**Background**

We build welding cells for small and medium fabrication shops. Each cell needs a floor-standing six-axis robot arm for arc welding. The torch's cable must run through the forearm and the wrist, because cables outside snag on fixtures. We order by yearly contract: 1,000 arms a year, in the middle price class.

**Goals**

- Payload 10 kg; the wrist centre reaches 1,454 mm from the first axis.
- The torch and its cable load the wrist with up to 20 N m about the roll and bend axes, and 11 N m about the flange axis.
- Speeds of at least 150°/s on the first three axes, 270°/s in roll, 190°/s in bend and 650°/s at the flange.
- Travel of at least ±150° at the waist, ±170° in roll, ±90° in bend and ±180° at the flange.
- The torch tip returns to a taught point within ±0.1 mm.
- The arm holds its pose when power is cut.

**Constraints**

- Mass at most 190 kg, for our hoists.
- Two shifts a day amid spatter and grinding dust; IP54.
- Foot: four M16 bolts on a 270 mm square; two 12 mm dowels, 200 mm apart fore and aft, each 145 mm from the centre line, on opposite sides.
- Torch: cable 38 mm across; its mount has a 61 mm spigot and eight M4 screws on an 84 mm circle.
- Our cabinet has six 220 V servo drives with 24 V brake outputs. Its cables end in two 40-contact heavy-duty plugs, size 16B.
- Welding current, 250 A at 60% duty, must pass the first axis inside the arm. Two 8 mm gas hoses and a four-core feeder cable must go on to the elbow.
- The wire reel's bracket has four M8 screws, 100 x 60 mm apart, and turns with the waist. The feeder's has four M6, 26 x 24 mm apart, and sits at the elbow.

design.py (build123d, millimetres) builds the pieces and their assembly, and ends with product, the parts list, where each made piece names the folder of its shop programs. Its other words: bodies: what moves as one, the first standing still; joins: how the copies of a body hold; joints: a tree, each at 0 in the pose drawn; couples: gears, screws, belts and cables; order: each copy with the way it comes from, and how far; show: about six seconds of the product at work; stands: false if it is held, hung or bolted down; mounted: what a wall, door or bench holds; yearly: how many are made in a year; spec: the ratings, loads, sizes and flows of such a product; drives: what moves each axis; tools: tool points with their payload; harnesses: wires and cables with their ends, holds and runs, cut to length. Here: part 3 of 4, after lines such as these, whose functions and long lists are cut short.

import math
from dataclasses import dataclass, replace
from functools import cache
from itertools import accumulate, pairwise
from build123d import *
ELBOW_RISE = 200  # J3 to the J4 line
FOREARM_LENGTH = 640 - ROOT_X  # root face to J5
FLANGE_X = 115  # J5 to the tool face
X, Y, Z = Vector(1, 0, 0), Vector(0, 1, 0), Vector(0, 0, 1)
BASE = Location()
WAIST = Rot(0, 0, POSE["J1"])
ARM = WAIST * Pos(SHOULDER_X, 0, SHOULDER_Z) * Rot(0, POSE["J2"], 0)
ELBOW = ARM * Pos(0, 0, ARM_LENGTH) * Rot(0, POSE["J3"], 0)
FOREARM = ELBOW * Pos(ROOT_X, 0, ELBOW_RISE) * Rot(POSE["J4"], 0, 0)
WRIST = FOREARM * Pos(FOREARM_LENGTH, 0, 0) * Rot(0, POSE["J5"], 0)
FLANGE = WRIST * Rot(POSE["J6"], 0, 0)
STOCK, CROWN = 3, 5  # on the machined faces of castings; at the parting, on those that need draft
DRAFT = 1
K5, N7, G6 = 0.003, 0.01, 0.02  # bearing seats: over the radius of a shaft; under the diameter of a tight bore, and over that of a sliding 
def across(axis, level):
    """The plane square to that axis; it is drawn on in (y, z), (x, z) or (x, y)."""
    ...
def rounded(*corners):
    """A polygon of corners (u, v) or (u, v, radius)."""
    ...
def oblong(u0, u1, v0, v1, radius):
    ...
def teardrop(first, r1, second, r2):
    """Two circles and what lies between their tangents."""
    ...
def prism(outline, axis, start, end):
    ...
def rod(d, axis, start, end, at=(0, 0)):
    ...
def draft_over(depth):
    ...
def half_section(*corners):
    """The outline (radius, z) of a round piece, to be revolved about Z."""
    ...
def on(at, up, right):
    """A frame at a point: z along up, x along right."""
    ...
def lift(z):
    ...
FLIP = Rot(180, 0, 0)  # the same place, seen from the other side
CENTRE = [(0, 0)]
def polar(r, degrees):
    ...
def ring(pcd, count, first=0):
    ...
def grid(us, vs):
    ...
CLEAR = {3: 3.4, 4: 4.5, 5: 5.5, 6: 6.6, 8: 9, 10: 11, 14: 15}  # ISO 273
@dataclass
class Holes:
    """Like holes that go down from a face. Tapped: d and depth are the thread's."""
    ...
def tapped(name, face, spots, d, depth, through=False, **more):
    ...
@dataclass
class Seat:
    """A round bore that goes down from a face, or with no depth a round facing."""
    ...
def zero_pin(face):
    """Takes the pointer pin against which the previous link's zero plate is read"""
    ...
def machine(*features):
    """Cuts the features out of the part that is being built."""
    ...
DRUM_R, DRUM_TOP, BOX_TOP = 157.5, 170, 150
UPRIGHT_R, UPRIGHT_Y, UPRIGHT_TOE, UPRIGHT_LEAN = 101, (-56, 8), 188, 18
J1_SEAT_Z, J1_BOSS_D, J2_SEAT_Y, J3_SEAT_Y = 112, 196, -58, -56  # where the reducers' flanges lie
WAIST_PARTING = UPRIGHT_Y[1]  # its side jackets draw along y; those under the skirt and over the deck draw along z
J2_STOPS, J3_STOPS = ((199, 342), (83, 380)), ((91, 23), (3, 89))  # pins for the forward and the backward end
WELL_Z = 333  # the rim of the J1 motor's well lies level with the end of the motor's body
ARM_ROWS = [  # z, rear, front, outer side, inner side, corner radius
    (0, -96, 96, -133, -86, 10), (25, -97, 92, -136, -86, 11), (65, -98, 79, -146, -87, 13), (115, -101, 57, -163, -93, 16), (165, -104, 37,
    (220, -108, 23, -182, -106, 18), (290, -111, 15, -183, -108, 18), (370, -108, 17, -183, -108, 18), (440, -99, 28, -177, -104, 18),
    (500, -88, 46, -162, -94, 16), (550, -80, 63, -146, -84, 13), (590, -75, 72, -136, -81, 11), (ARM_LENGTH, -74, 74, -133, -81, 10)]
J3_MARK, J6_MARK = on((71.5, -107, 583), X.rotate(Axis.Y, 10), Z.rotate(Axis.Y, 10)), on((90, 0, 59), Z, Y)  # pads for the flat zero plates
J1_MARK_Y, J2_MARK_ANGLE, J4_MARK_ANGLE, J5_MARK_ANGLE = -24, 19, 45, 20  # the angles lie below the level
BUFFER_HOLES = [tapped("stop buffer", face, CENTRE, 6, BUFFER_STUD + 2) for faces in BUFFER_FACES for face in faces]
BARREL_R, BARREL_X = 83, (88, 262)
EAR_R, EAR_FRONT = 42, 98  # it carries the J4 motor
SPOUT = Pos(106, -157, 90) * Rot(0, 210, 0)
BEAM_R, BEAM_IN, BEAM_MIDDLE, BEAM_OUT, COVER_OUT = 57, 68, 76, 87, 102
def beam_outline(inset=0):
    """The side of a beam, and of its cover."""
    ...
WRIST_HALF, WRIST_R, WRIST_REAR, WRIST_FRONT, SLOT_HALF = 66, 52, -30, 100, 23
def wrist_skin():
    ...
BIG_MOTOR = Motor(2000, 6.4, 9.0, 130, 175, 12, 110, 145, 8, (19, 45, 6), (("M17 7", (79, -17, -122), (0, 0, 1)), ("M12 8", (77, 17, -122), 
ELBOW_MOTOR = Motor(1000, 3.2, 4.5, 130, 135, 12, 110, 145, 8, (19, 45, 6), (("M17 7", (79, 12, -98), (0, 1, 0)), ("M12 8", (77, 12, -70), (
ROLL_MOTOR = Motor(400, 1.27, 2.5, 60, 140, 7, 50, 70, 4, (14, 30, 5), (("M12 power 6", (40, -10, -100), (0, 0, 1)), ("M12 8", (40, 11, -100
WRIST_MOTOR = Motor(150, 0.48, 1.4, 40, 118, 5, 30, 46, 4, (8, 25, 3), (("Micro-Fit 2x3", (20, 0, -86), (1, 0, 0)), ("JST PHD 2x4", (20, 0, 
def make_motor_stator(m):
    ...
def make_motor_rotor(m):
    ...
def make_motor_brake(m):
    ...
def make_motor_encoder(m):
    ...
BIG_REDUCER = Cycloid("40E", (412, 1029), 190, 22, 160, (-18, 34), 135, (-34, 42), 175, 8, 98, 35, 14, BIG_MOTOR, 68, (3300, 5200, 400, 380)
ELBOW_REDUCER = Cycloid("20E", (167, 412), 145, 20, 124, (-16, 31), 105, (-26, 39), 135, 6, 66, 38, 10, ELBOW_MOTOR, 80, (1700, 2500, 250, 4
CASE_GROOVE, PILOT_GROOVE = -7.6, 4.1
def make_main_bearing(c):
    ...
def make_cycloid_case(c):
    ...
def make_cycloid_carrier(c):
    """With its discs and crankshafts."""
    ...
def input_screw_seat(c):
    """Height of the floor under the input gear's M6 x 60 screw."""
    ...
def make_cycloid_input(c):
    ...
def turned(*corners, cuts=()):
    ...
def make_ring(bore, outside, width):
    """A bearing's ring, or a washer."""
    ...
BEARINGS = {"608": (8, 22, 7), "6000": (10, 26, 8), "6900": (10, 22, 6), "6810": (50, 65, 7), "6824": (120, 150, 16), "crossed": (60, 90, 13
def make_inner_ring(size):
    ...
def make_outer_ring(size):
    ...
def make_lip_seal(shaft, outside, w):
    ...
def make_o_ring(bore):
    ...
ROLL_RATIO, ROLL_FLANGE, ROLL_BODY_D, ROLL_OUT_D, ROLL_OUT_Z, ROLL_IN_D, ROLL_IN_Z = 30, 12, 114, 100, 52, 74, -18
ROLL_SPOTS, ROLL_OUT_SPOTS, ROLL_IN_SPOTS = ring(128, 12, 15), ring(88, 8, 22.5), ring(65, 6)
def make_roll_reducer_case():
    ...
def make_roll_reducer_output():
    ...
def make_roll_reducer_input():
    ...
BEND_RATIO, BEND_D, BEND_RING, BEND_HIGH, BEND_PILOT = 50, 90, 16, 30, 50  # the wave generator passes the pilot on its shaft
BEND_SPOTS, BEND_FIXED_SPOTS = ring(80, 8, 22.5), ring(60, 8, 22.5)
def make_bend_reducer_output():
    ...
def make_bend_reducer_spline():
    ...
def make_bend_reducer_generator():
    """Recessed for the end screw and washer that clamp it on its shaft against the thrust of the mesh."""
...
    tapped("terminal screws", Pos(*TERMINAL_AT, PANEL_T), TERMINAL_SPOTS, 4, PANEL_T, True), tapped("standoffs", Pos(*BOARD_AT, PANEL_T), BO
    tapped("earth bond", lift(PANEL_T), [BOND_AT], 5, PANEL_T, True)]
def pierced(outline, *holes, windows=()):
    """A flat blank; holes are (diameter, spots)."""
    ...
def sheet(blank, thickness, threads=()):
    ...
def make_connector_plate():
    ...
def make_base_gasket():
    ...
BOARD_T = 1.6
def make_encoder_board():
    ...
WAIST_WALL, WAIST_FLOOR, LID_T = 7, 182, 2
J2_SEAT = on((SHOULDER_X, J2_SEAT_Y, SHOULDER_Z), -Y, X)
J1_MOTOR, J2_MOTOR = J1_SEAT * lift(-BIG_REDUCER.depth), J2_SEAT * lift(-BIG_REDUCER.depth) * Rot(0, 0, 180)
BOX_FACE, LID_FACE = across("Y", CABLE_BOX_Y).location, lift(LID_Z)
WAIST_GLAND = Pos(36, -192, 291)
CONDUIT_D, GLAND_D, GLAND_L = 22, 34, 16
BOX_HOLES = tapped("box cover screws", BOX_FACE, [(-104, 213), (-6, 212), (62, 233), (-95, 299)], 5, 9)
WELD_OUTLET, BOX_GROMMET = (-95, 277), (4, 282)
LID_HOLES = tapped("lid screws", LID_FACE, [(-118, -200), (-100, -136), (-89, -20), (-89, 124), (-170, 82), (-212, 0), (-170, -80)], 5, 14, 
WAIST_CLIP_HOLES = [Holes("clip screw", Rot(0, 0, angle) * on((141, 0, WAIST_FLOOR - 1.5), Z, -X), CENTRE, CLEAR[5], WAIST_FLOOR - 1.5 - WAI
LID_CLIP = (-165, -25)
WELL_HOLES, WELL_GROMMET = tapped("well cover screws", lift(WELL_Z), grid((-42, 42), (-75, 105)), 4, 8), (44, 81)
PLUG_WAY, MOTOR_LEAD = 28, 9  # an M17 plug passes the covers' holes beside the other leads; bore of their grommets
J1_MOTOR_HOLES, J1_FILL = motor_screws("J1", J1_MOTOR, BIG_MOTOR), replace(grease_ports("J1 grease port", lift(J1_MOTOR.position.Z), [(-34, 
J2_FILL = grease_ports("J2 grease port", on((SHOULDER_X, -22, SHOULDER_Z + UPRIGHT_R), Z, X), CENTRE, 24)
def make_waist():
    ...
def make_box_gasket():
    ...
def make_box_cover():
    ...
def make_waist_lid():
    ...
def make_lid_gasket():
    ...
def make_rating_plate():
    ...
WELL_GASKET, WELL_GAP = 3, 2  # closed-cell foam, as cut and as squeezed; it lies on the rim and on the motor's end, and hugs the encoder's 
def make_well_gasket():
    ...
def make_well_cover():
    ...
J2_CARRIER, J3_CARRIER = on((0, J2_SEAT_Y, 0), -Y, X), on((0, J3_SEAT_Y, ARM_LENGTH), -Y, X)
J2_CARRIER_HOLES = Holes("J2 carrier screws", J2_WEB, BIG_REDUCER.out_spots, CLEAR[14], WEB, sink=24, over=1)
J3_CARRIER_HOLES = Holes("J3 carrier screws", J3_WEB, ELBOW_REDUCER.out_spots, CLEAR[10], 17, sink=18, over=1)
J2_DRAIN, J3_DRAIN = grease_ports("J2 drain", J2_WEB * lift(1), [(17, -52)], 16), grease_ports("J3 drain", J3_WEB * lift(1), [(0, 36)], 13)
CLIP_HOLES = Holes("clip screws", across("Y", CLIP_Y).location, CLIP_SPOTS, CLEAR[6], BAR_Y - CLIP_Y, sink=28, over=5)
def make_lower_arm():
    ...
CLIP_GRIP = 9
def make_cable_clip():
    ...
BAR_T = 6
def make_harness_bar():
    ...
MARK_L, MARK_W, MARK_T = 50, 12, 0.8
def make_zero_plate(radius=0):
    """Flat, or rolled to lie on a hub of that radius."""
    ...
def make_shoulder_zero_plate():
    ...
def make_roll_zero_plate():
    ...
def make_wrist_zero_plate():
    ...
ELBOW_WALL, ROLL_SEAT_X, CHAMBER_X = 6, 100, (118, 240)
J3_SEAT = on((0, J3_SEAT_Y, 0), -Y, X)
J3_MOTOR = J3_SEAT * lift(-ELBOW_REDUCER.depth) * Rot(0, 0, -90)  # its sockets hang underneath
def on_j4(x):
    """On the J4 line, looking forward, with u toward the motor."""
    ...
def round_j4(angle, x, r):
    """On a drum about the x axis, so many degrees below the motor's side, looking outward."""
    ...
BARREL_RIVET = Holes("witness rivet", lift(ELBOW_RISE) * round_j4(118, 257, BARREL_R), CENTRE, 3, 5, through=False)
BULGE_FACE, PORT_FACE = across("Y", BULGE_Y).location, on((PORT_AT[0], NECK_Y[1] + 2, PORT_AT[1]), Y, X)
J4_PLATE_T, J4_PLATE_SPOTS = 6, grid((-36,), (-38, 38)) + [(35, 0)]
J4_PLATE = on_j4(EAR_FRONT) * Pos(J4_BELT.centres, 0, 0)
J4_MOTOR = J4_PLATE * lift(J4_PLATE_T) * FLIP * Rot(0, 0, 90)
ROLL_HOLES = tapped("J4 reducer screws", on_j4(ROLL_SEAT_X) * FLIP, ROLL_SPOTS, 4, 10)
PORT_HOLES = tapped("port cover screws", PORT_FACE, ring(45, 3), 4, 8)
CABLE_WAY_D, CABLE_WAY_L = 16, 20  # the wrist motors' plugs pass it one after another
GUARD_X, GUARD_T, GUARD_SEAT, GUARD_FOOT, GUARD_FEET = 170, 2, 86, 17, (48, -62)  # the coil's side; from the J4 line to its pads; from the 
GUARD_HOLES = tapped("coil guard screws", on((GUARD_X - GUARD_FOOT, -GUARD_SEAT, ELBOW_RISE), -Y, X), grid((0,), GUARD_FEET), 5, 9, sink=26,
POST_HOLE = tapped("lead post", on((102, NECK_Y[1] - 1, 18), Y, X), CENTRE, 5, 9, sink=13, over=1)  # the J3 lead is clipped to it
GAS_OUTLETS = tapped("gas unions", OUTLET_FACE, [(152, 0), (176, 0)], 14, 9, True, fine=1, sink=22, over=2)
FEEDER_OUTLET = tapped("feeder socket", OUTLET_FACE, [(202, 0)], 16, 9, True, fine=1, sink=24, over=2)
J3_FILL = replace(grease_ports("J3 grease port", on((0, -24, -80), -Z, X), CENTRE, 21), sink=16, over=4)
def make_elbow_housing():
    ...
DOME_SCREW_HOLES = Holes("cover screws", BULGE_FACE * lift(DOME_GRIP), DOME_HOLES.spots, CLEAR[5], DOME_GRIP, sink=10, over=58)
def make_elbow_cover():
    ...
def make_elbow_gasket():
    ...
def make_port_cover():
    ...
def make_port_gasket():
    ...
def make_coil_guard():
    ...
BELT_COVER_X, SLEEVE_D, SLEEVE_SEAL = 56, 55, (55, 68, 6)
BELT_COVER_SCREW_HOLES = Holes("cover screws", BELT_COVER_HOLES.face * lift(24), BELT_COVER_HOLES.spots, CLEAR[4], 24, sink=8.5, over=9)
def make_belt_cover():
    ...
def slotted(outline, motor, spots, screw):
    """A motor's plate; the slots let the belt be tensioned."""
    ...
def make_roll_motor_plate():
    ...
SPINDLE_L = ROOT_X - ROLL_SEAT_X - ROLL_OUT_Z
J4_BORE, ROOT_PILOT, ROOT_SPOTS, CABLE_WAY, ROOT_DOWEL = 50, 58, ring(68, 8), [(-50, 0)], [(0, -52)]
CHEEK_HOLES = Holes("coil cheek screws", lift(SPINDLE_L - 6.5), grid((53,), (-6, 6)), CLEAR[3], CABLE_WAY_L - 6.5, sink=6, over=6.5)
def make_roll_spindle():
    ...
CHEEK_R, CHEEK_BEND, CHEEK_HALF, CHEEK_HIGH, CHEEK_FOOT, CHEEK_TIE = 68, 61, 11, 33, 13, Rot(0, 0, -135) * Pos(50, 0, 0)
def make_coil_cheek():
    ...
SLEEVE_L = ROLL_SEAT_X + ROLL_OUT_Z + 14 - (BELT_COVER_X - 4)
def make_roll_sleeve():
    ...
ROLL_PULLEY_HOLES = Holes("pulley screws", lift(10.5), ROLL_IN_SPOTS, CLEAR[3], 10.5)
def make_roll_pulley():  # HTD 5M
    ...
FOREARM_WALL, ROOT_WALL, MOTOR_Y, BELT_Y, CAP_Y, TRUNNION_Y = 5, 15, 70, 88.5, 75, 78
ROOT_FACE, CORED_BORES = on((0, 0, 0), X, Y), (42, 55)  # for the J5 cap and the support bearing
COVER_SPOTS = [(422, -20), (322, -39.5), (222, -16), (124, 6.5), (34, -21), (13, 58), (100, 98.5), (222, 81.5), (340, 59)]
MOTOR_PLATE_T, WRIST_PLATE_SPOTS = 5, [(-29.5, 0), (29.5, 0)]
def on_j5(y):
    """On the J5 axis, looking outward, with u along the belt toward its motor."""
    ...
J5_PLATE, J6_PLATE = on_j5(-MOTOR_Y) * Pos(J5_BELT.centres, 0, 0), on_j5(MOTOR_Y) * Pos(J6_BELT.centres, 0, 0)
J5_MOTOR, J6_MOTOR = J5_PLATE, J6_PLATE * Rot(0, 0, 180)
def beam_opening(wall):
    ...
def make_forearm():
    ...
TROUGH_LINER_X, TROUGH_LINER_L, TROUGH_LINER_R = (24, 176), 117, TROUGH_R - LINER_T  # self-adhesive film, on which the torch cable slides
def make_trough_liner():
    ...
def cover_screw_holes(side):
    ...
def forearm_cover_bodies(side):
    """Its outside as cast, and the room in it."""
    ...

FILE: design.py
def forearm_cover(side):
    skin, room = forearm_cover_bodies(side)
    with BuildPart() as cover:
        add(skin)
        add(room, mode=Mode.SUBTRACT)
        split(bisect_by=Plane((0, side * (BEAM_OUT + GASKET), 0), z_dir=Y * side))
        machine(cover_screw_holes(side))
    return cover.part


def make_right_cover():
    return forearm_cover(-1)


def make_left_cover():
    return forearm_cover(1)


def forearm_gasket_blank():
    return pierced(beam_outline(), (CLEAR[4], COVER_SPOTS), windows=[beam_opening(FOREARM_WALL)])


@cache
def make_forearm_gasket():
    return sheet(forearm_gasket_blank(), GASKET)


WRIST_PLATE_THREADS = tapped("motor screws", lift(MOTOR_PLATE_T), WRIST_MOTOR.spots, 4, MOTOR_PLATE_T, True)


def wrist_motor_plate_blank():
    corners = [(36, 4, 4), (19.5, 20, 4), (-19.5, 20, 4), (-36, 4, 4)]
    return slotted(rounded(*corners, *[(-u, -v, r) for u, v, r in corners]), WRIST_MOTOR, WRIST_PLATE_SPOTS, 4)


@cache
def make_wrist_motor_plate():
    return sheet(wrist_motor_plate_blank(), MOTOR_PLATE_T, [WRIST_PLATE_THREADS])


# The J5 input shaft and the J6 cross shaft are alike; z runs outward from the inner bearing. Each end screw clamps hub, shim and inner ring against the collar
# At J6's peak the shaft carries 3.75 N m: 90 MPa on the pulley's key, 125 on the hardened bevel's, and 1.15 kN on the 6000 bearing, which stands 1.96.
SHAFT_Y, SHAFT_BEARINGS, SHAFT_COLLAR, SHAFT_HUBS = 65, {"6000": 0, "6900": 10}, (8, 10), (-8.5, 27)
PULLEY_SHAFT = ((3.6, -8.3), (4, -7.9), (4, 0.3), (4.6, 0.3), (5 + K5, 0.7), (5 + K5, SHAFT_COLLAR[0]), *[(6.5, z) for z in SHAFT_COLLAR], (5 + K5, SHAFT_COLLAR[1]), (5 + K5, 26.5), (4.7, 26.8))
GEAR_KEY, PULLEY_KEY = (2, 10, 2.8, -4.3), (3, 10, 3.2, 21.6)  # seats: width, length, floor's radius, middle
GEAR_KEY_L = 8  # square-ended, in a seat that runs out at the shaft's end
PULLEY_SHAFT_THREADS = [tapped("end screw", lift(PULLEY_SHAFT[-1][1]), CENTRE, 4, 10), tapped("end screw", lift(PULLEY_SHAFT[0][1]) * FLIP, CENTRE, 3, 8)]
GEAR_SHIM, HUB_SHIM = (8, 14, 0.2), (10, 13, 0.5)  # bore, outside, nominal thickness


def key_place(key):
    return on((key[2], 0, key[3]), X, Z)


def key_seat(key):
    width, length = key[:2]
    return key_place(key) * prism(teardrop(((width - length) / 2, 0), width / 2, ((length - width) / 2, 0), width / 2), "Z", 0, 2 * width)


def make_shim(bore, outside, thickness):
    return make_ring(bore + 0.1, outside, thickness)


@cache
def make_pulley_shaft():
    with BuildPart() as shaft:
        revolve(half_section((0, PULLEY_SHAFT[0][1]), *PULLEY_SHAFT, (0, PULLEY_SHAFT[-1][1])), Axis.Z)
        add([key_seat(GEAR_KEY), key_seat(PULLEY_KEY)], mode=Mode.SUBTRACT)
        machine(*PULLEY_SHAFT_THREADS)
    return shaft.part


def bearing_bores(start):
    """The seats of a shaft's two bearings, with a shoulder between them."""
    (large, small), (z0, z1) = [(BEARINGS[size][1] - N7) / 2 for size in SHAFT_BEARINGS], SHAFT_COLLAR
    return (13.4, start), (large, start + 0.4), (large, z0), (9.5, z0), (9.5, z1), (small, z1), (small, 15.6), (11.4, 16)


CAP_OUTSIDE = ((BEND_PILOT / 2 - 0.5, 0), (BEND_PILOT / 2 - 0.02, 0.5), (BEND_PILOT / 2 - 0.02, CAP_Y - SHAFT_Y), (35, CAP_Y - SHAFT_Y), (35, 13), (17, 13), (16, 16))
CAP_HOLES = Holes("cap screws", lift(13), BEND_FIXED_SPOTS, CLEAR[3], 3)


def make_bend_cap():
    return turned(*CAP_OUTSIDE, *bearing_bores(0)[::-1], cuts=[CAP_HOLES])


# ---------------------------------------------------------------- wrist
# The trunnion's spigot has 0.15 of play: the support bearing centres it on the J5 axis before its screws are tightened.
TRUNNION_OUTSIDE = ((14.5, -2), (14.925, -1.5), (14.925, 0), (24.5, 0), (25 + K5, 0.5), (25 + K5, TRUNNION_Y - SHAFT_Y), (27, TRUNNION_Y - SHAFT_Y), (27, 16))
TRUNNION_HOLES = Holes("trunnion screws", lift(12), [polar(20, a) for a in (70, 110, 250, 290)], CLEAR[4], 12, sink=7.5, over=4)


def make_trunnion():
    return turned(*TRUNNION_OUTSIDE, *bearing_bores(-2)[::-1], cuts=[TRUNNION_HOLES])


# Pinions are hobbed in grades of 0.01 in tooth thickness, and one is chosen for each wrist's measured centres. The pair's 0.04 of backlash bears 0.055 of run-out;
# with the bevels, J6 has 5 arcmin of play at the flange. The ring is cut from quenched and tempered tube and meets no heat after hobbing:
# its flanks take 765 MPa at the rated torque and 1,080 at the peak, and bear 815 and 1,300.
PINION_TEETH, GEAR_TEETH, SHIFT, BACKLASH = 15, 75, 0.3, 0.02  # module 1
PINION_Y = (PINION_TEETH + GEAR_TEETH) / 2
PINION_X, GEAR_X, ROLLER_X = (66, 78), (67, 77), 85
# The pinion shaft slides in by hand, with both bearings on it. A wave washer pushes it back, as the bevels do, against the shim in the rear cap, which so sets the wheel.
# Its end screw clamps bearings, wheel and spacer with 4 kN; that alone holds the peak of 6 N m.
WHEEL_BEARING_X, WHEEL_X, PINION_BEARING_X, WAVE_WASHER = (-26, -19), (-18.5, -8), (53, 59), (18, 21.5, 1.5)  # the washer's bore, which the pinion passes, its outside and fitted height
INNER_SEAL, INNER_SEAL_X, OUTER_SEAL, OUTER_SEAL_X = (52, 62, 6), 56, (70, 85, 7), 101


def on_j6(x, y=0):
    """On the J6 axis or the pinion's, looking toward the tool, with u toward the pinion."""
    return on((x, y, 0), X, Y)


BEND_SEAT = on((0, BEND_HIGH - BEAM_IN + 0.5, 0), -Y, X)
CHEEK, TRUNNION = on((0, 2.5 - WRIST_HALF, 0), -Y, X), on((0, SHAFT_Y, 0), Y, -X)

REAR_CAP = on_j6(WRIST_REAR, PINION_Y) * FLIP
BEND_HOLES = tapped("J5 reducer screws", BEND_SEAT, BEND_SPOTS, 4, 10.1, passage=11.2)  # for a bottoming tap: they stay blind beside the torch cable's slot
WRIST_FRONT_HOLES = tapped("wrist plate screws", on_j6(WRIST_FRONT), grid((-43, 43), (-43, 43)), 5, 12)
REAR_CAP_HOLES = tapped("rear cap screws", REAR_CAP, grid((-15.5, 15.5), (-17, 17)), 3, 8)
WRIST_PORTS = [tapped("grease port", on((x, y, side * z), Z * side, X), CENTRE, 6, 8, passage=z - room + 2, over=1)  # inlet and outlet of the bevels' room and of the spur gears'
               for x, y, z, room in ((-8, PINION_Y, 51.5, 17.5), (72, 0, 57, 41)) for side in (1, -1)]
WRIST_CUTS = [
    Seat("front face", on_j6(WRIST_FRONT), 150, open_d=70, over=CROWN + 0.5), Seat("gear room", on_j6(WRIST_FRONT), 82, WRIST_FRONT - 62, 0, over=0.5),
    Seat("crossed roller seat", on_j6(WRIST_FRONT), BEARINGS["crossed"][1], WRIST_FRONT - ROLLER_X, 82, fit=True),
    Seat("way for the hollow gear", on_j6(62), 54, 20, 44, over=0.5), Seat("inner seal seat", on_j6(62), *INNER_SEAL[1:], 54, fit=True), WRIST_FRONT_HOLES,
    Seat("J5 cheek face", CHEEK, 160, open_d=80), Seat("J5 reducer pocket", CHEEK, BEND_D, (BEND_SEAT.position - CHEEK.position).Y, fit=True),
    Seat("bevel room", REAR_CAP, 35, -2 - WRIST_REAR, fit=True), Holes("way for the pinion bearing", on_j6(-2, PINION_Y) * FLIP, CENTRE, 23, PINION_BEARING_X[0], through=False),
    Seat("pinion bearing seat", on_j6(-2, PINION_Y) * FLIP, BEARINGS["6900"][1] + G6 / 2, PINION_BEARING_X[1] + WAVE_WASHER[2] + 2, fit=True),
    Seat("pinion room", on_j6(PINION_BEARING_X[1] + WAVE_WASHER[2], PINION_Y) * FLIP, 19, 19.5, over=0.5), REAR_CAP_HOLES,
    Seat("trunnion face", TRUNNION, 52), Seat("trunnion pilot and way for the bevel pinion", TRUNNION, 30, 14, fit=True),
    tapped("trunnion screws", TRUNNION, TRUNNION_HOLES.spots, 4, 9.1), zero_pin(CHEEK * Pos(*polar(BEAM_R + 3, -J5_MARK_ANGLE)))]


@cache
def wrist_rooms():
    return on_j6(0) * turned((0, 30), (23, 30), (23, 65), (38, 65), (38, 135), (0, 135)), BEND_SEAT * rod(BEND_D - 6, "Z", STOCK, 55)


def make_wrist_housing():
    with BuildPart() as wrist:
        add(wrist_skin())
        add(wrist_rooms(), mode=Mode.SUBTRACT)
        add(prism(oblong(0, 90, -70, 70, 5), "X", -70, WRIST_REAR), mode=Mode.SUBTRACT)
        machine(*WRIST_CUTS, BEND_HOLES, *WRIST_PORTS)
    return wrist.part


def spur_outline(teeth, shift):
    """Module 1, with a tooth on +x."""
    root, tip = teeth / 2 + shift - 1.25, teeth / 2 + shift + 1
    radii, edges = [root + (tip - root) * k / 5 for k in range(6)], []
    for a in (k * 360 / teeth for k in range(teeth)):
        up, down = ([polar(r, a + side * flank(teeth, shift, r, BACKLASH)) for r in radii] for side in (-1, 1))
        following = polar(root, a + 360 / teeth - flank(teeth, shift, root, BACKLASH))
        edges += [Edge.make_spline([Vector(p) for p in up]), Edge.make_line(up[-1], down[-1]), Edge.make_spline([Vector(p) for p in down[::-1]]), Edge.make_line(down[0], following)]
    return Face(Wire(edges))


PINION_TIP, GEAR_TIP = PINION_TEETH / 2 + SHIFT + 1, GEAR_TEETH / 2 - SHIFT + 1
CLAMP_GAP = 0.8  # the shaft's end and its shoulder stand back in bearing and wheel, so that the end screw tightens on the stack
PINION_TAIL, PINION_SHOULDER = WHEEL_BEARING_X[0] + CLAMP_GAP, WHEEL_X[0] + CLAMP_GAP
PINION_SEATS = (((3.6, PINION_TAIL), (4 + K5, PINION_TAIL + 0.4), (4 + K5, PINION_SHOULDER)),  # each with its lead-in; the front bearing passes freely up to its own
                ((4.7, PINION_SHOULDER), (4.995, PINION_SHOULDER + 0.3), (4.995, WHEEL_X[1] + 2)),
                ((4.8, PINION_BEARING_X[0] - 3), (5 + K5, PINION_BEARING_X[0] - 1), (5 + K5, PINION_BEARING_X[1])))
PINION_RELIEF = (4.8, WHEEL_X[1] + 7)
PINION_HEAD = ((6.25, PINION_BEARING_X[1]), (6.25, PINION_X[0]), (PINION_TIP, PINION_X[0]), (PINION_TIP, PINION_X[1] - 0.8), (PINION_TIP - 2, PINION_X[1]))  # the teeth's ends are chamfered to find the mesh
PINION_KEY = (3, 10, 3.2, -13.1)
WHEEL_WASHER = (4.3, 12, 1.6)  # DIN 7349: it bridges the rear bearing's bore under the end screw
PINION_THREAD = tapped("end screw", lift(PINION_SEATS[0][0][1]) * FLIP, CENTRE, 4, 10)


def make_pinion_shaft():
    rear, wheel, front = PINION_SEATS
    with BuildPart() as shaft:
        revolve(half_section((0, rear[0][1]), *rear, *wheel, PINION_RELIEF, *front, *PINION_HEAD[:2], (0, PINION_X[0])), Axis.Z)
        add(prism(spur_outline(PINION_TEETH, SHIFT), "Z", *PINION_X))
        revolve(half_section(*PINION_HEAD[-2:], (PINION_TIP + 1, PINION_X[1]), (PINION_TIP + 1, PINION_X[1] - 1.2)), Axis.Z, mode=Mode.SUBTRACT)
        add(key_seat(PINION_KEY), mode=Mode.SUBTRACT)
        machine(PINION_THREAD)
    return shaft.part


SPACER, SHIM, WHEEL_SHIM = (10.5, 13, PINION_BEARING_X[0] - WHEEL_X[1]), (15, 21, 0.5), (8, 12, WHEEL_X[0] - WHEEL_BEARING_X[1])  # bore, outside, length; the cap's shim is chosen in steps of 0.02


def make_pinion_spacer():
    return make_ring(*SPACER)


def make_wave_washer():
    """It stands 2.5 high when free and presses with 30 N; it is drawn a tenth into the bearing and into the housing."""
    bore, outside, high = WAVE_WASHER
    r, t = outside / 2, 0.25
    with BuildPart() as washer:
        with BuildSketch(Plane.XZ):
            with BuildLine():
                waves = [Spline([(-r, z), (0, z + high + 0.2 - t), (r, z)], tangents=[(1, 0), (1, 0)]) for z in (-0.1, t - 0.1)]
                for end in (0, 1):
                    Line(waves[0] @ end, waves[1] @ end)
            make_face()
        extrude(amount=r, both=True)
        add(lift(-1) * make_ring(bore, outside - 0.1, high + 2), mode=Mode.INTERSECT)
    return washer.part


J6_BORE, J6_SLEEVE_D, FLANGE_BORE, FLANGE_SPOTS = 44, 48, 47, ring(53.5, 8, 22.5)
GEAR_OUTSIDE = ((25.2, 52), (26, 54), (26, GEAR_X[0]), (GEAR_TIP, GEAR_X[0]), (GEAR_TIP, GEAR_X[1]), (34, GEAR_X[1]), (34, ROLLER_X), (29.99, ROLLER_X), (29.99, 99.3), (29.5, 99.8))
GEAR_INSIDE = ((J6_BORE / 2 + 1.3, 52), (J6_BORE / 2 + 0.5, 52.8), (J6_BORE / 2 + 0.5, 55), (J6_SLEEVE_D / 2, 55), (J6_SLEEVE_D / 2, 99.8))
GEAR_HOLES = tapped("flange screws", lift(99.8), FLANGE_SPOTS, 3, 7)


def make_hollow_gear():
    with BuildPart() as gear:
        revolve(half_section(*[(min(r, 34), z) for r, z in GEAR_OUTSIDE[:4] + GEAR_OUTSIDE[6:]], *GEAR_INSIDE[::-1]), Axis.Z)
        add(prism(pierced(spur_outline(GEAR_TEETH, -SHIFT), (60, CENTRE)), "Z", *GEAR_X))
        machine(GEAR_HOLES)
    return gear.part


# The tool face has a 61 mm recess, 8 deep: the flange screws' heads take 3, and leave 5 for the torch mount's spigot
FLANGE_FLOOR = 107
FLANGE_OUTSIDE = ((34.2, 98), (35, 100), (35, 109), (50, 109), (50, FLANGE_X - 0.5), (49.5, FLANGE_X))
FLANGE_INSIDE = ((30.02, 98), (30.02, 100), (FLANGE_BORE / 2, 100), (FLANGE_BORE / 2, FLANGE_FLOOR), (30.5, FLANGE_FLOOR), (30.5, FLANGE_X - 0.5), (31, FLANGE_X))
FLANGE_HOLES = [Holes("flange screws", lift(FLANGE_FLOOR), FLANGE_SPOTS, CLEAR[3], FLANGE_FLOOR - 100), tapped("tool screws", lift(FLANGE_X), ring(84, 8, 22.5), 4, 6, True), Holes("tool dowel 4 H7", lift(FLANGE_X), [(0, 42)], 4, 6, reamed=True)]


def make_tool_flange():
    return turned(*FLANGE_OUTSIDE, *FLANGE_INSIDE[::-1], cuts=FLANGE_HOLES)


# The torch cable's guard lies between a shoulder in the gear and the tool flange.
FLANGE_SLEEVE_OUTSIDE = ((J6_SLEEVE_D / 2 - 0.5, 55.1), (J6_SLEEVE_D / 2 - 0.05, 55.6), (J6_SLEEVE_D / 2 - 0.05, 99.8), (FLANGE_BORE / 2 - 0.1, 99.8), (FLANGE_BORE / 2 - 0.1, FLANGE_FLOOR))
FLANGE_SLEEVE_INSIDE = ((J6_BORE / 2, 55.1), (J6_BORE / 2, FLANGE_FLOOR - 0.5), (J6_BORE / 2 + 0.5, FLANGE_FLOOR))


def make_flange_sleeve():
    return turned(*FLANGE_SLEEVE_OUTSIDE, *FLANGE_SLEEVE_INSIDE[::-1])


FRONT_PLATE, NIP = (-58, 58, -58, 58, 26), 0.1  # it stands off the housing, so that its screws clamp the bearing's ring
FRONT_PLATE_OUTSIDE = ((44.5, 98), (44.98, 98.5), (44.98, WRIST_FRONT + NIP), (72, WRIST_FRONT + NIP), (72, 112))
FRONT_PLATE_INSIDE = ((40, 98), (40, OUTER_SEAL_X), (OUTER_SEAL[1] / 2, OUTER_SEAL_X), (OUTER_SEAL[1] / 2, 107.5), (OUTER_SEAL[1] / 2 + 0.5, 108), (51.5, 108), (51.5, 112))
FRONT_PLATE_HOLES = Holes("plate screws", lift(106), WRIST_FRONT_HOLES.spots, CLEAR[5], 6, sink=10, over=6)


def squared(outside, inside, outline, holes):
    """A turned cap whose rim is milled square."""
    with BuildPart() as cap:
        revolve(half_section(*outside, *inside[::-1]), Axis.Z)
        add(prism(oblong(*outline), "Z", -200, 200), mode=Mode.INTERSECT)
        machine(holes)
    return cap.part


def make_wrist_plate():
    return squared(FRONT_PLATE_OUTSIDE, FRONT_PLATE_INSIDE, FRONT_PLATE, FRONT_PLATE_HOLES)


REAR_CAP_OUTLINE = (-20, 20, -21.5, 21.5, 4)
REAR_CAP_OUTSIDE = ((17, -11), (17.48, -10.5), (17.48, 0), (28.5, 0), (28.5, 4))
REAR_CAP_INSIDE = ((11.4, -11), (11 + G6 / 4, -10.6), *[(r, WRIST_REAR - WHEEL_BEARING_X[0] + SHIM[2]) for r in (11 + G6 / 4, 8)], (8, 1))
REAR_CAP_SCREW_HOLES = Holes("cap screws", lift(4), REAR_CAP_HOLES.spots, CLEAR[3], 4)


def make_rear_cap():
    return squared(REAR_CAP_OUTSIDE, (*REAR_CAP_INSIDE, (0, 1), (0, 4)), REAR_CAP_OUTLINE, REAR_CAP_SCREW_HOLES)


# ---------------------------------------------------------------- where the copies go
def at(frame, spots, z=0):
    return [frame * Pos(u, v, z) for u, v in spots]


def over(link, holes, z=0):
    return at(link * holes.face, holes.spots, z)


REDUCERS = {"J1": BIG_REDUCER, "J2": BIG_REDUCER, "J3": ELBOW_REDUCER}
MOTORS = {"J1": BIG_MOTOR, "J2": BIG_MOTOR, "J3": ELBOW_MOTOR, "J4": ROLL_MOTOR, "J5": WRIST_MOTOR, "J6": WRIST_MOTOR}
CASE = {"J1": WAIST * J1_SEAT, "J2": WAIST * J2_SEAT, "J3": ELBOW * J3_SEAT}
CARRIER = {"J1": J1_SEAT, "J2": ARM * J2_CARRIER, "J3": ARM * J3_CARRIER}
STATOR = {"J1": WAIST * J1_MOTOR, "J2": WAIST * J2_MOTOR, "J3": ELBOW * J3_MOTOR, "J4": ELBOW * J4_MOTOR, "J5": FOREARM * J5_MOTOR, "J6": FOREARM * J6_MOTOR}
ROTOR = {**STATOR, "J4": STATOR["J4"] * Rot(0, 0, -90), "J5": FOREARM * J5_PLATE * Rot(0, 0, J5_BELT.driver_turn), "J6": FOREARM * J6_PLATE * Rot(0, 0, J6_BELT.driver_turn)}
J4_BELT_X = 76.5
MOTOR_PULLEY = {"J4": ROTOR["J4"] * lift(EAR_FRONT + J4_PLATE_T - J4_BELT_X), "J5": ROTOR["J5"] * lift(BELT_Y - MOTOR_Y), "J6": ROTOR["J6"] * lift(BELT_Y - MOTOR_Y)}
LARGE, SMALL = ("J1", "J2"), ("J5", "J6")  # joints of one size
ROLL_CASE = ELBOW * on_j4(ROLL_SEAT_X)
ROLL_PULLEY = ROLL_CASE * lift(ROLL_IN_Z) * FLIP
SPINDLE = FOREARM * ROOT_FACE * lift(-SPINDLE_L)
ROLL_BEARING = ELBOW * on_j4(BARREL_X[1] - BEARINGS["6824"][2])
BEND_REDUCER = FOREARM * on_j5(BEND_SEAT.position.Y)
SHAFT = {"J5": FOREARM * on_j5(-SHAFT_Y), "J6": WRIST * TRUNNION}
SUPPORT_BEARING = FOREARM * on_j5(TRUNNION_Y - BEARINGS["6810"][2])
PINION, NOSE, TOOL = WRIST * on_j6(0, PINION_Y), WRIST * on_j6(0), FLANGE * on_j6(0)
PANEL, BOARD_FOOT = CONNECTOR_PLATE * lift(PANEL_T), CONNECTOR_PLATE * Pos(*BOARD_AT) * FLIP
BOX_COVER, WAIST_LID = WAIST * BOX_FACE * lift(GASKET), WAIST * LID_FACE * lift(GASKET)
WELD_SOCKET = BOX_COVER * Pos(*WELD_OUTLET, BOX_COVER_T)
PULLEY_ENDS, GEAR_ENDS = [SHAFT[j] * lift(SHAFT_HUBS[1]) for j in SMALL], [SHAFT[j] * lift(SHAFT_HUBS[0]) * FLIP for j in SMALL]  # where the end washers lie
HUB_SHIMS = [SHAFT[j] * lift(SHAFT_BEARINGS["6900"] + BEARINGS["6900"][2]) for j in SMALL]
PINION_END = PINION * lift(WHEEL_BEARING_X[0]) * FLIP
LUG_SEATS = [PANEL * Pos(*TERMINAL_AT, TERMINAL_SEAT) * FLIP, WELD_SOCKET * lift(SOCKET_SEAT) * FLIP]
GLANDS = [WAIST * WAIST_GLAND, ELBOW * SPOUT]
BASE_CLIPS, WAIST_CLIPS = [hole.face for hole in BASE_CLIP_HOLES], [WAIST * hole.face * lift(-hole.depth) * FLIP for hole in WAIST_CLIP_HOLES] + [WAIST_LID * Pos(*LID_CLIP) * FLIP]
MAIN_BUNDLE, WELD_LEAD = 23, 17
WELL_COVER = WAIST * lift(WELL_Z + WELL_GAP)
BONDS = [BOND_HOLE.face, CONNECTOR_PLATE * Pos(*BOND_AT) * FLIP]  # on bare metal: the paint is masked there
DRAIN, FILL = J1_DRAIN.face, over(WAIST, J1_FILL)[0]
BUFFERS = [ARM * hole.face for hole in BUFFER_HOLES]
GROMMETS = [ELBOW * PORT_FACE * lift(GASKET + LID_T), WELL_COVER * Pos(*WELL_GROMMET, LID_T)]
COIL_BUSH, WRIST_BUNDLE = SPINDLE * Pos(*CABLE_WAY[0], SPINDLE_L - CABLE_WAY_L) * FLIP, 10
GUARD = ELBOW * on((GUARD_X, 0, ELBOW_RISE), -X, -Y)
COIL_CHEEK = SPINDLE * lift(SPINDLE_L - CABLE_WAY_L - CHEEK_HIGH)
POST, J3_LEAD = ELBOW * POST_HOLE.face, 8
POST_CLIP = POST * lift(LEAD_POST) * Rot(0, 0, 20)
PIN_FACES = {"Shoulder": WAIST * across("Y", J2_SEAT_Y).location, "Elbow": ELBOW * J3_SEAT}
WRIST_GREASE_PLUGS = [WRIST * port.face * lift(-0.5) for port in WRIST_PORTS]
BARS = over(ARM, CLIP_HOLES, -CLIP_HOLES.depth - BAR_T)
FLAT_MARKS = [WAIST * on((UPRIGHT_TOE - draft_over(WAIST_PARTING - J1_MARK_Y), J1_MARK_Y, 181), X, Y) * Rot(0, -DRAFT, 0), ARM * J3_MARK, WRIST * J6_MARK]
SHOULDER_MARK = ARM * Rot(0, J2_MARK_ANGLE, 0) * on((ARM_ROWS[0][2], -104, 0), X, Z)
WRIST_MARK = FOREARM * Pos(FOREARM_LENGTH, 0, 0) * Rot(0, J5_MARK_ANGLE, 0) * on((BEAM_R, -BEAM_MIDDLE, 0), X, Z) * Rot(-DRAFT, 0, 0)
ROLL_MARK = ELBOW * lift(ELBOW_RISE) * round_j4(J4_MARK_ANGLE, BARREL_X[1] - 1 - MARK_W / 2, BARREL_R)
GREASE_PLUGS = [*over(BASE, J1_PORT), DRAIN * lift(DRAIN_PIPE), FILL * lift(FILL_PIPE), *over(WAIST, J2_FILL), *over(ARM, J2_DRAIN), *over(ARM, J3_DRAIN), *over(ELBOW, J3_FILL)]

CAP, BUTTON = "ISO4762", "ISO7380"
SCREWS = {  # name: body, standard, thread, length, places; those of the drives are class 12.9, set with thread locker; in the T6 castings they are tightened as 8.8
    "Connector plate screw": ("base", CAP, 5, 12, at(PANEL, PLATE_HOLES.spots)),
    "Socket screw": ("base", CAP, 4, 8, over(CONNECTOR_PLATE, CONNECTOR_PLATE_THREADS[0], SOCKET_FLANGE)),
    "Terminal screw": ("base", CAP, 4, 12, over(CONNECTOR_PLATE, CONNECTOR_PLATE_THREADS[1], TERMINAL_FOOT)),
    "Board screw": ("base", CAP, 3, 6, at(BOARD_FOOT, BOARD_SPOTS, STANDOFF + BOARD_T)),
    "Earth screw": ("base", CAP, 5, 8, over(BASE, EARTH_HOLE, 1)),
    "Base bond screw": ("base", CAP, 5, 8, [BONDS[0] * lift(1)]),
    "Plate bond screw": ("base", CAP, 5, 6, [BONDS[1] * lift(1)]),
    "Base clip screw": ("base", CAP, 5, 10, [place * lift(CLIP_T) for place in BASE_CLIPS]),
    "Stop cap screw": ("base", CAP, 8, 12, over(BASE, STOP_CAP_HOLE, STOP_CAP_GRIP + 1.6)),
    "J1 carrier screw": ("base", CAP, 14, 40, over(BASE, J1_CARRIER_HOLES)),
    "J1 case screw": ("waist", CAP, 8, 35, at(CASE["J1"], BIG_REDUCER.spots, BIG_REDUCER.flange)),
    "J1 motor screw": ("waist", CAP, 8, 25, at(STATOR["J1"] * FLIP, BIG_MOTOR.spots, BIG_MOTOR.flange)),
    "J2 case screw": ("waist", CAP, 8, 35, at(CASE["J2"], BIG_REDUCER.spots, BIG_REDUCER.flange)),
    "J2 motor screw": ("waist", CAP, 8, 25, at(STATOR["J2"] * FLIP, BIG_MOTOR.spots, BIG_MOTOR.flange)),
    "Waist clip screw": ("waist", CAP, 5, 16, [WAIST * hole.face for hole in WAIST_CLIP_HOLES]),
    "Well cover screw": ("waist", BUTTON, 4, 10, at(WELL_COVER, WELL_HOLES.spots, LID_T)),
    "Box cover screw": ("waist", BUTTON, 5, 10, over(WAIST, BOX_HOLES, GASKET + BOX_COVER_T)),
    "Lid screw": ("waist", BUTTON, 5, 10, over(WAIST, LID_HOLES, GASKET + LID_T)),
    "Lid clip screw": ("waist", BUTTON, 5, 10, at(WAIST_LID, [LID_CLIP], LID_T)),
    "J2 carrier screw": ("arm", CAP, 14, 40, over(ARM, J2_CARRIER_HOLES)),
    "J3 carrier screw": ("arm", CAP, 10, 35, over(ARM, J3_CARRIER_HOLES)),
    "Cable clip screw": ("arm", CAP, 6, 25, over(ARM, CLIP_HOLES, CLIP_GRIP)),
    "J3 case screw": ("elbow", CAP, 6, 35, at(CASE["J3"], ELBOW_REDUCER.spots, ELBOW_REDUCER.flange)),
    "J3 motor screw": ("elbow", CAP, 8, 25, at(STATOR["J3"] * FLIP, ELBOW_MOTOR.spots, ELBOW_MOTOR.flange)),
    "J4 case screw": ("elbow", CAP, 4, 20, over(ELBOW, ROLL_HOLES, ROLL_FLANGE)),
    "J4 motor screw": ("elbow", CAP, 4, 12, at(STATOR["J4"] * FLIP, ROLL_MOTOR.spots, ROLL_MOTOR.flange)),
    "J4 plate screw": ("elbow", CAP, 5, 14, at(ELBOW * J4_PLATE, J4_PLATE_SPOTS, J4_PLATE_T)),
    "Belt cover screw": ("elbow", CAP, 4, 30, over(ELBOW, BELT_COVER_SCREW_HOLES)),
    "Elbow cover screw": ("elbow", CAP, 5, 20, over(ELBOW, DOME_SCREW_HOLES)),
    "Port cover screw": ("elbow", BUTTON, 4, 10, over(ELBOW, PORT_HOLES, GASKET + LID_T)),
    "Coil guard screw": ("elbow", CAP, 5, 10, over(ELBOW, GUARD_HOLES, GUARD_T)),
    "Post clip screw": ("elbow", CAP, 5, 10, [POST_CLIP * lift(CLIP_T)]),
    "J4 pulley screw": ("J4 input", CAP, 3, 16, over(ROLL_PULLEY, ROLL_PULLEY_HOLES)),
    "Spindle screw": ("forearm", CAP, 5, 16, at(SPINDLE, ROLL_OUT_SPOTS, 8)),
    "Coil cheek screw": ("forearm", CAP, 3, 16, over(SPINDLE, CHEEK_HOLES)),
    "Forearm screw": ("forearm", CAP, 5, 25, at(FOREARM * ROOT_FACE, ROOT_SPOTS, ROOT_WALL)),
    **{f"{j} motor screw": ("forearm", CAP, 4, 10, [place * FLIP for place in at(STATOR[j], WRIST_MOTOR.spots, -WRIST_MOTOR.flange)]) for j in SMALL},
    **{f"{j} plate screw": ("forearm", CAP, 4, 12, at(STATOR[j], WRIST_PLATE_SPOTS, MOTOR_PLATE_T)) for j in SMALL},
    "J5 cap screw": ("forearm", CAP, 3, 16, over(SHAFT["J5"], CAP_HOLES)),
    "Right cover screw": ("forearm", CAP, 4, 12, over(FOREARM, cover_screw_holes(-1))),
    "Left cover screw": ("forearm", CAP, 4, 12, over(FOREARM, cover_screw_holes(1))),
    "J5 reducer screw": ("wrist", CAP, 4, 25, over(WRIST, BEND_HOLES, BEND_RING)),
    "Trunnion screw": ("wrist", CAP, 4, 20, over(SHAFT["J6"], TRUNNION_HOLES)),
    "Rear cap screw": ("wrist", CAP, 3, 10, over(WRIST * REAR_CAP, REAR_CAP_SCREW_HOLES)),
    "Wrist plate screw": ("wrist", CAP, 5, 16, over(NOSE, FRONT_PLATE_HOLES)),
    "Flange screw": ("flange", CAP, 3, 12, over(TOOL, FLANGE_HOLES[0])),
    "Wheel end screw": ("J6 pinion", BUTTON, 4, 10, [PINION_END * lift(WHEEL_WASHER[2])]),
    **{f"{j} gear screw": (f"{j} rotor", CAP, 6, 60, [CASE[j] * lift(input_screw_seat(c))]) for j, c in REDUCERS.items()},
    **{f"{j} end screw": (f"{j} input", BUTTON, 4, 10, [end * lift(1)]) for j, end in zip(SMALL, PULLEY_ENDS)},
    **{f"{gear} end screw": (f"{j} input", BUTTON, 3, 8, [end * lift(1)]) for gear, j, end in zip(("Generator", "Bevel"), SMALL, GEAR_ENDS)},
}


def screws(name):
    _, standard, d, length, places = SCREWS[name]
    return [place * make_screw(standard, d, length) for place in places]


if __name__ == "__main__":
    assembly = Compound(children=[
        BASE * make_base(),  # Base-1
        REAR_FACE * make_base_gasket(),  # Base gasket-1
        CONNECTOR_PLATE * make_connector_plate(),  # Connector plate-1
        *[place * make_heavy_socket() for place in at(PANEL, SOCKETS_AT)],  # Cabinet socket
        *[place * make_bulkhead_fitting(16, 10) for place in at(PANEL, [FEEDER_AT]) + over(ELBOW, FEEDER_OUTLET)],  # Feeder socket

        *[place * make_bulkhead_fitting(14, 8) for place in at(PANEL, GAS_AT) + over(ELBOW, GAS_OUTLETS)],  # Gas union
        CONNECTOR_PLATE * Pos(*FEEDER_AT) * FLIP * make_panel_nut(16),  # Feeder socket nut-1
        *[place * FLIP * make_panel_nut(14) for place in at(CONNECTOR_PLATE, GAS_AT)],  # Gas union nut
        PANEL * Pos(*TERMINAL_AT) * make_welding_terminal(),  # Welding terminal-1
        *[place * lift(LUG_T) * make_ring(*LUG_WASHER) for place in LUG_SEATS],  # Lug washer
        *[place * lift(LUG_T + LUG_WASHER[2]) * make_lug_nut() for place in LUG_SEATS],  # Lug nut
        *[place * make_standoff(STANDOFF) for place in at(BOARD_FOOT, BOARD_SPOTS)],  # Standoff
        BOARD_FOOT * lift(STANDOFF) * make_encoder_board(),  # Encoder board-1
        *[place * make_ring(5.3, 10, 1) for place in (EARTH_HOLE.face, *BONDS)],  # Earth lock washer
        BASE_CLIPS[0] * make_p_clip(MAIN_BUNDLE),  # Harness clip-1
        BASE_CLIPS[1] * make_p_clip(WELD_LEAD),  # Lead clip-1
        WAIST_CLIPS[0] * make_p_clip(MAIN_BUNDLE, nut=True),  # Waist harness clip-1
        *[place * make_p_clip(WELD_LEAD, nut=True) for place in WAIST_CLIPS[1:]],  # Waist lead clip
        DRAIN * make_grease_pipe(DRAIN_PIPE),  # Drain pipe-1
        PANEL * Pos(*DRAIN_AT) * make_grommet(PIPE_HEAD_D, 20, PANEL_T),  # Drain grommet-1
        FILL * make_grease_pipe(FILL_PIPE),  # Fill pipe-1
        lift(DRUM_TOP) * make_drum_seal(),  # Drum seal-1
        lift(RING_FLOOR) * make_floor_liner(),  # Floor liner-1
        on((LINER_R, 0, sum(LINER_Z) / 2), X, Y) * make_wall_liner(),  # Wall liner-1
        BASE * make_stop_cap(),  # Stop cap-1
        STOP_CAP_HOLE.face * lift(STOP_CAP_GRIP) * make_ring(8.4, 16, 1.6),  # Stop cap washer-1
        WAIST * make_waist(),  # Waist-1
        WELL_COVER * lift((-WELL_GASKET - WELL_GAP) / 2) * make_well_gasket(),  # Well gasket-1
        WELL_COVER * make_well_cover(),  # Well cover-1
        WAIST * BOX_FACE * make_box_gasket(),  # Box gasket-1
        BOX_COVER * make_box_cover(),  # Box cover-1
        WELD_SOCKET * make_welding_socket(),  # Welding socket-1
        WELD_SOCKET * lift(-BOX_COVER_T) * FLIP * make_panel_nut(20),  # Welding socket nut-1
        BOX_COVER * Pos(*BOX_GROMMET, BOX_COVER_T) * make_grommet(0, 14, BOX_COVER_T),  # Blind grommet-1
        WAIST * LID_FACE * make_lid_gasket(),  # Lid gasket-1
        WAIST_LID * make_waist_lid(),  # Waist lid-1
        WAIST_LID * lift(LID_T) * make_rating_plate(),  # Rating plate-1
        *[place * make_grommet(CONDUIT_D, GLAND_D, GLAND_L, slit=True) for place in GLANDS],  # Conduit bush
        ARM * make_lower_arm(),  # Lower arm-1
        *[place * make_stop_buffer() for place in BUFFERS],  # Stop buffer
        *[place * make_shoulder_stop_pin() for place in at(PIN_FACES["Shoulder"], J2_STOPS)],  # Shoulder stop pin
        *[place * make_elbow_stop_pin() for place in at(PIN_FACES["Elbow"], J3_STOPS)],  # Elbow stop pin
        *[place * make_cable_clip() for place in over(ARM, CLIP_HOLES)],  # Cable clip
        *[place * make_harness_bar() for place in BARS],  # Harness bar
        ELBOW * make_elbow_housing(),  # Elbow housing-1
        ELBOW * BULGE_FACE * make_elbow_gasket(),  # Elbow gasket-1
        ELBOW * make_elbow_cover(),  # Elbow cover-1
        ELBOW * PORT_FACE * make_port_gasket(),  # Port gasket-1
        ELBOW * PORT_FACE * lift(GASKET) * make_port_cover(),  # Port cover-1
        *[place * make_grommet(MOTOR_LEAD, PLUG_WAY, LID_T, slit=True) for place in GROMMETS],  # Port grommet
        POST * make_standoff(LEAD_POST),  # Lead post-1
        POST_CLIP * make_p_clip(J3_LEAD),  # Post clip-1
        ELBOW * BARREL_RIVET.face * make_drive_rivet(),  # Witness rivet-1
        *[place * make_set_screw(10, 8, 5) for place in GREASE_PLUGS],  # Grease plug
        *[place * make_zero_plate() for place in FLAT_MARKS],  # Zero plate
        SHOULDER_MARK * make_shoulder_zero_plate(),  # Shoulder zero plate-1
        ROLL_MARK * make_roll_zero_plate(),  # Roll zero plate-1
        WRIST_MARK * make_wrist_zero_plate(),  # Wrist zero plate-1

        *[CASE[j] * make_cycloid_case(BIG_REDUCER) for j in LARGE],  # Large reducer case
        *[CARRIER[j] * make_cycloid_carrier(BIG_REDUCER) for j in LARGE],  # Large reducer carrier
        *[CASE[j] * lift(z) * make_main_bearing(BIG_REDUCER) for j in LARGE for z in BIG_REDUCER.bearings],  # Large main bearing
        *[ROTOR[j] * lift(BIG_REDUCER.depth) * make_cycloid_input(BIG_REDUCER) for j in LARGE],  # Large input gear
        *[CASE[j] * lift(CASE_GROOVE) * make_o_ring(BIG_REDUCER.body_d - 3.2) for j in LARGE],  # Large case O-ring
        CASE["J3"] * make_cycloid_case(ELBOW_REDUCER),  # Elbow reducer case-1
        CARRIER["J3"] * make_cycloid_carrier(ELBOW_REDUCER),  # Elbow reducer carrier-1
        *[CASE["J3"] * lift(z) * make_main_bearing(ELBOW_REDUCER) for z in ELBOW_REDUCER.bearings],  # Elbow main bearing
        ROTOR["J3"] * lift(ELBOW_REDUCER.depth) * make_cycloid_input(ELBOW_REDUCER),  # Elbow input gear-1
        CASE["J3"] * lift(CASE_GROOVE) * make_o_ring(ELBOW_REDUCER.body_d - 3.2),  # Elbow case O-ring-1
        *[STATOR[j] * lift(PILOT_GROOVE) * make_o_ring(BIG_MOTOR.pilot - 3.2) for j in REDUCERS],  # Motor O-ring
        *[STATOR[j] * make_motor_stator(BIG_MOTOR) for j in LARGE],  # Large motor stator
        *[ROTOR[j] * make_motor_rotor(BIG_MOTOR) for j in LARGE],  # Large motor rotor
        *[STATOR[j] * make_motor_brake(BIG_MOTOR) for j in LARGE],  # Large motor brake
        *[STATOR[j] * make_motor_encoder(BIG_MOTOR) for j in LARGE],  # Large motor encoder
        STATOR["J3"] * make_motor_stator(ELBOW_MOTOR),  # Elbow motor stator-1
        ROTOR["J3"] * make_motor_rotor(ELBOW_MOTOR),  # Elbow motor rotor-1
        STATOR["J3"] * make_motor_brake(ELBOW_MOTOR),  # Elbow motor brake-1
        STATOR["J3"] * make_motor_encoder(ELBOW_MOTOR),  # Elbow motor encoder-1

        STATOR["J4"] * make_motor_stator(ROLL_MOTOR),  # Roll motor stator-1
        ROTOR["J4"] * make_motor_rotor(ROLL_MOTOR),  # Roll motor rotor-1
        STATOR["J4"] * make_motor_brake(ROLL_MOTOR),  # Roll motor brake-1
        STATOR["J4"] * make_motor_encoder(ROLL_MOTOR),  # Roll motor encoder-1
        ELBOW * J4_PLATE * make_roll_motor_plate(),  # Roll motor plate-1
        MOTOR_PULLEY["J4"] * make_motor_pulley(J4_BELT, ROLL_MOTOR),  # J4 motor pulley-1
        ELBOW * on_j4(J4_BELT_X) * make_belt(J4_BELT),  # J4 belt-1
        ROLL_PULLEY * make_roll_pulley(),  # Roll pulley-1
        ROLL_CASE * make_roll_reducer_case(),  # Roll reducer case-1
        ROLL_CASE * make_roll_reducer_input(),  # Roll wave generator-1
        SPINDLE * lift(-ROLL_OUT_Z) * make_roll_reducer_output(),  # Roll flexspline-1
        SPINDLE * make_roll_spindle(),  # Roll spindle-1
        SPINDLE * lift(14 - SLEEVE_L) * make_roll_sleeve(),  # Roll sleeve-1
        COIL_BUSH * make_grommet(WRIST_BUNDLE, CABLE_WAY_D, CABLE_WAY_L, slit=True),  # Coil bush-1
        GUARD * make_coil_guard(),  # Coil guard-1
        COIL_CHEEK * make_coil_cheek(),  # Coil cheek-1
        SPINDLE * Pos(*ROOT_DOWEL[0], SPINDLE_L - 7) * make_dowel(5, 12),  # Forearm dowel-1
        ROLL_BEARING * make_inner_ring("6824"),  # Roll bearing inner-1
        ROLL_BEARING * make_outer_ring("6824"),  # Roll bearing outer-1
        ELBOW * make_belt_cover(),  # Belt cover-1
        ELBOW * on_j4(BELT_COVER_X - 1) * make_lip_seal(*SLEEVE_SEAL),  # Sleeve seal-1

        FOREARM * make_forearm(),  # Forearm-1
        *[FOREARM * across("Y", y).location * make_forearm_gasket() for y in (-BEAM_OUT, BEAM_OUT + GASKET)],  # Forearm gasket
        FOREARM * make_right_cover(),  # Right cover-1
        FOREARM * make_left_cover(),  # Left cover-1
        FOREARM * on((sum(TROUGH_LINER_X) / 2, 0, TROUGH_LINER_R), Z, Y) * make_trough_liner(),  # Trough liner-1
        *[STATOR[j] * make_motor_stator(WRIST_MOTOR) for j in SMALL],  # Wrist motor stator
        *[ROTOR[j] * make_motor_rotor(WRIST_MOTOR) for j in SMALL],  # Wrist motor rotor
        *[STATOR[j] * make_motor_brake(WRIST_MOTOR) for j in SMALL],  # Wrist motor brake
        *[STATOR[j] * make_motor_encoder(WRIST_MOTOR) for j in SMALL],  # Wrist motor encoder
        *[STATOR[j] * make_wrist_motor_plate() for j in SMALL],  # Wrist motor plate
        MOTOR_PULLEY["J5"] * make_motor_pulley(J5_BELT, WRIST_MOTOR),  # J5 motor pulley-1
        MOTOR_PULLEY["J6"] * make_motor_pulley(J6_BELT, WRIST_MOTOR),  # J6 motor pulley-1
        *[place * on((0, MOTORS[j].shaft[0] / 2 + 5, SET_SCREW_Z), Y, X) * make_set_screw(4, 5, 2) for j, place in MOTOR_PULLEY.items()],  # Pulley set screw
        FOREARM * on_j5(-BELT_Y) * make_belt(J5_BELT),  # J5 belt-1
        FOREARM * on_j5(BELT_Y) * make_belt(J6_BELT),  # J6 belt-1
        SHAFT["J5"] * lift(BELT_Y - SHAFT_Y) * make_wrist_pulley(J5_BELT),  # J5 pulley-1
        SHAFT["J6"] * lift(BELT_Y - SHAFT_Y) * make_wrist_pulley(J6_BELT),  # J6 pulley-1
        *[place * make_ring(4.3, 15, 1) for place in PULLEY_ENDS],  # Pulley washer
        *[place * make_ring(3.2, 12, 1) for place in GEAR_ENDS],  # End washer
        *[SHAFT[j] * make_pulley_shaft() for j in SMALL],  # Pulley shaft
        *[SHAFT[j] * key_place(GEAR_KEY) * make_key(GEAR_KEY[0], GEAR_KEY_L, "B") for j in SMALL],  # Shaft key
        *[SHAFT[j] * key_place(PULLEY_KEY) * make_key(*PULLEY_KEY[:2]) for j in SMALL],  # Pulley key
        *[SHAFT[j] * make_inner_ring("6000") for j in SMALL],  # Shaft bearing inner
        *[SHAFT[j] * make_outer_ring("6000") for j in SMALL],  # Shaft bearing outer
        *[SHAFT[j] * lift(SHAFT_BEARINGS["6900"]) * make_inner_ring("6900") for j in SMALL],  # Pulley bearing inner
        *[SHAFT[j] * lift(SHAFT_BEARINGS["6900"]) * make_outer_ring("6900") for j in SMALL],  # Pulley bearing outer
        *[SHAFT[j] * FLIP * make_shim(*GEAR_SHIM) for j in SMALL],  # Gear shim
        *[place * make_shim(*HUB_SHIM) for place in HUB_SHIMS],  # Hub shim
        SHAFT["J5"] * make_bend_cap(),  # Bend cap-1
        BEND_REDUCER * make_bend_reducer_spline(),  # Bend circular spline-1
        BEND_REDUCER * make_bend_reducer_generator(),  # Bend wave generator-1
        WRIST * BEND_SEAT * make_bend_reducer_output(),  # Bend flexspline-1
        SUPPORT_BEARING * make_inner_ring("6810"),  # Support bearing inner-1
        SUPPORT_BEARING * make_outer_ring("6810"),  # Support bearing outer-1

        WRIST * make_wrist_housing(),  # Wrist housing-1
        SHAFT["J6"] * make_trunnion(),  # Trunnion-1
        WRIST * on((0, PINION_Y, 0), -Y, -X) * make_bevel_gear(BEVEL_PINION, BEVEL_WHEEL, 8, 2, 11.5, 19.8, 15, 0),  # Bevel pinion-1
        PINION * make_bevel_gear(BEVEL_WHEEL, BEVEL_PINION, 10, 3, -WHEEL_X[1], -WHEEL_X[0], 20, 180 / BEVEL_WHEEL),  # Bevel wheel-1
        PINION * make_pinion_shaft(),  # Pinion shaft-1
        PINION * key_place(PINION_KEY) * make_key(*PINION_KEY[:2]),  # Pinion key-1
        PINION * lift(WHEEL_X[1]) * make_pinion_spacer(),  # Pinion spacer-1
        PINION * lift(PINION_BEARING_X[0]) * make_inner_ring("6900"),  # Pinion bearing inner-1
        PINION * lift(PINION_BEARING_X[0]) * make_outer_ring("6900"),  # Pinion bearing outer-1
        PINION * lift(PINION_BEARING_X[1]) * make_wave_washer(),  # Wave washer-1
        PINION * lift(WHEEL_BEARING_X[1]) * make_shim(*WHEEL_SHIM),  # Wheel shim-1
        PINION * lift(WHEEL_BEARING_X[0]) * make_inner_ring("608"),  # Wheel bearing inner-1
        PINION * lift(WHEEL_BEARING_X[0]) * make_outer_ring("608"),  # Wheel bearing outer-1
        PINION_END * make_ring(*WHEEL_WASHER),  # Wheel washer-1
        PINION_END * make_ring(*SHIM),  # Pinion shim-1
        *[place * make_set_screw(6, 6, 3) for place in WRIST_GREASE_PLUGS],  # Wrist grease plug
        WRIST * REAR_CAP * make_rear_cap(),  # Rear cap-1
        NOSE * lift(INNER_SEAL_X) * make_lip_seal(*INNER_SEAL),  # Inner seal-1
        NOSE * lift(ROLLER_X) * make_inner_ring("crossed"),  # Flange bearing inner-1
        NOSE * lift(ROLLER_X) * make_outer_ring("crossed"),  # Flange bearing outer-1
        NOSE * make_wrist_plate(),  # Wrist plate-1
        NOSE * lift(OUTER_SEAL_X + OUTER_SEAL[2]) * FLIP * make_lip_seal(*OUTER_SEAL),  # Flange seal-1
        TOOL * make_hollow_gear(),  # Hollow gear-1
        TOOL * make_flange_sleeve(),  # Flange sleeve-1
        TOOL * make_tool_flange(),  # Tool flange-1

        *screws("Connector plate screw"),  # Connector plate screw
        *screws("Socket screw"),  # Socket screw
        *screws("Terminal screw"),  # Terminal screw
        *screws("Board screw"),  # Board screw
        *screws("Earth screw"),  # Earth screw
        *screws("Base bond screw"),  # Base bond screw
        *screws("Plate bond screw"),  # Plate bond screw
        *screws("Base clip screw"),  # Base clip screw
        *screws("J1 carrier screw"),  # J1 carrier screw
        *screws("J1 case screw"),  # J1 case screw
        *screws("J1 motor screw"),  # J1 motor screw
        *screws("J2 case screw"),  # J2 case screw
        *screws("J2 motor screw"),  # J2 motor screw
        *screws("Waist clip screw"),  # Waist clip screw
        *screws("Well cover screw"),  # Well cover screw
        *screws("Box cover screw"),  # Box cover screw
        *screws("Lid screw"),  # Lid screw
        *screws("Lid clip screw"),  # Lid clip screw
        *screws("J2 carrier screw"),  # J2 carrier screw
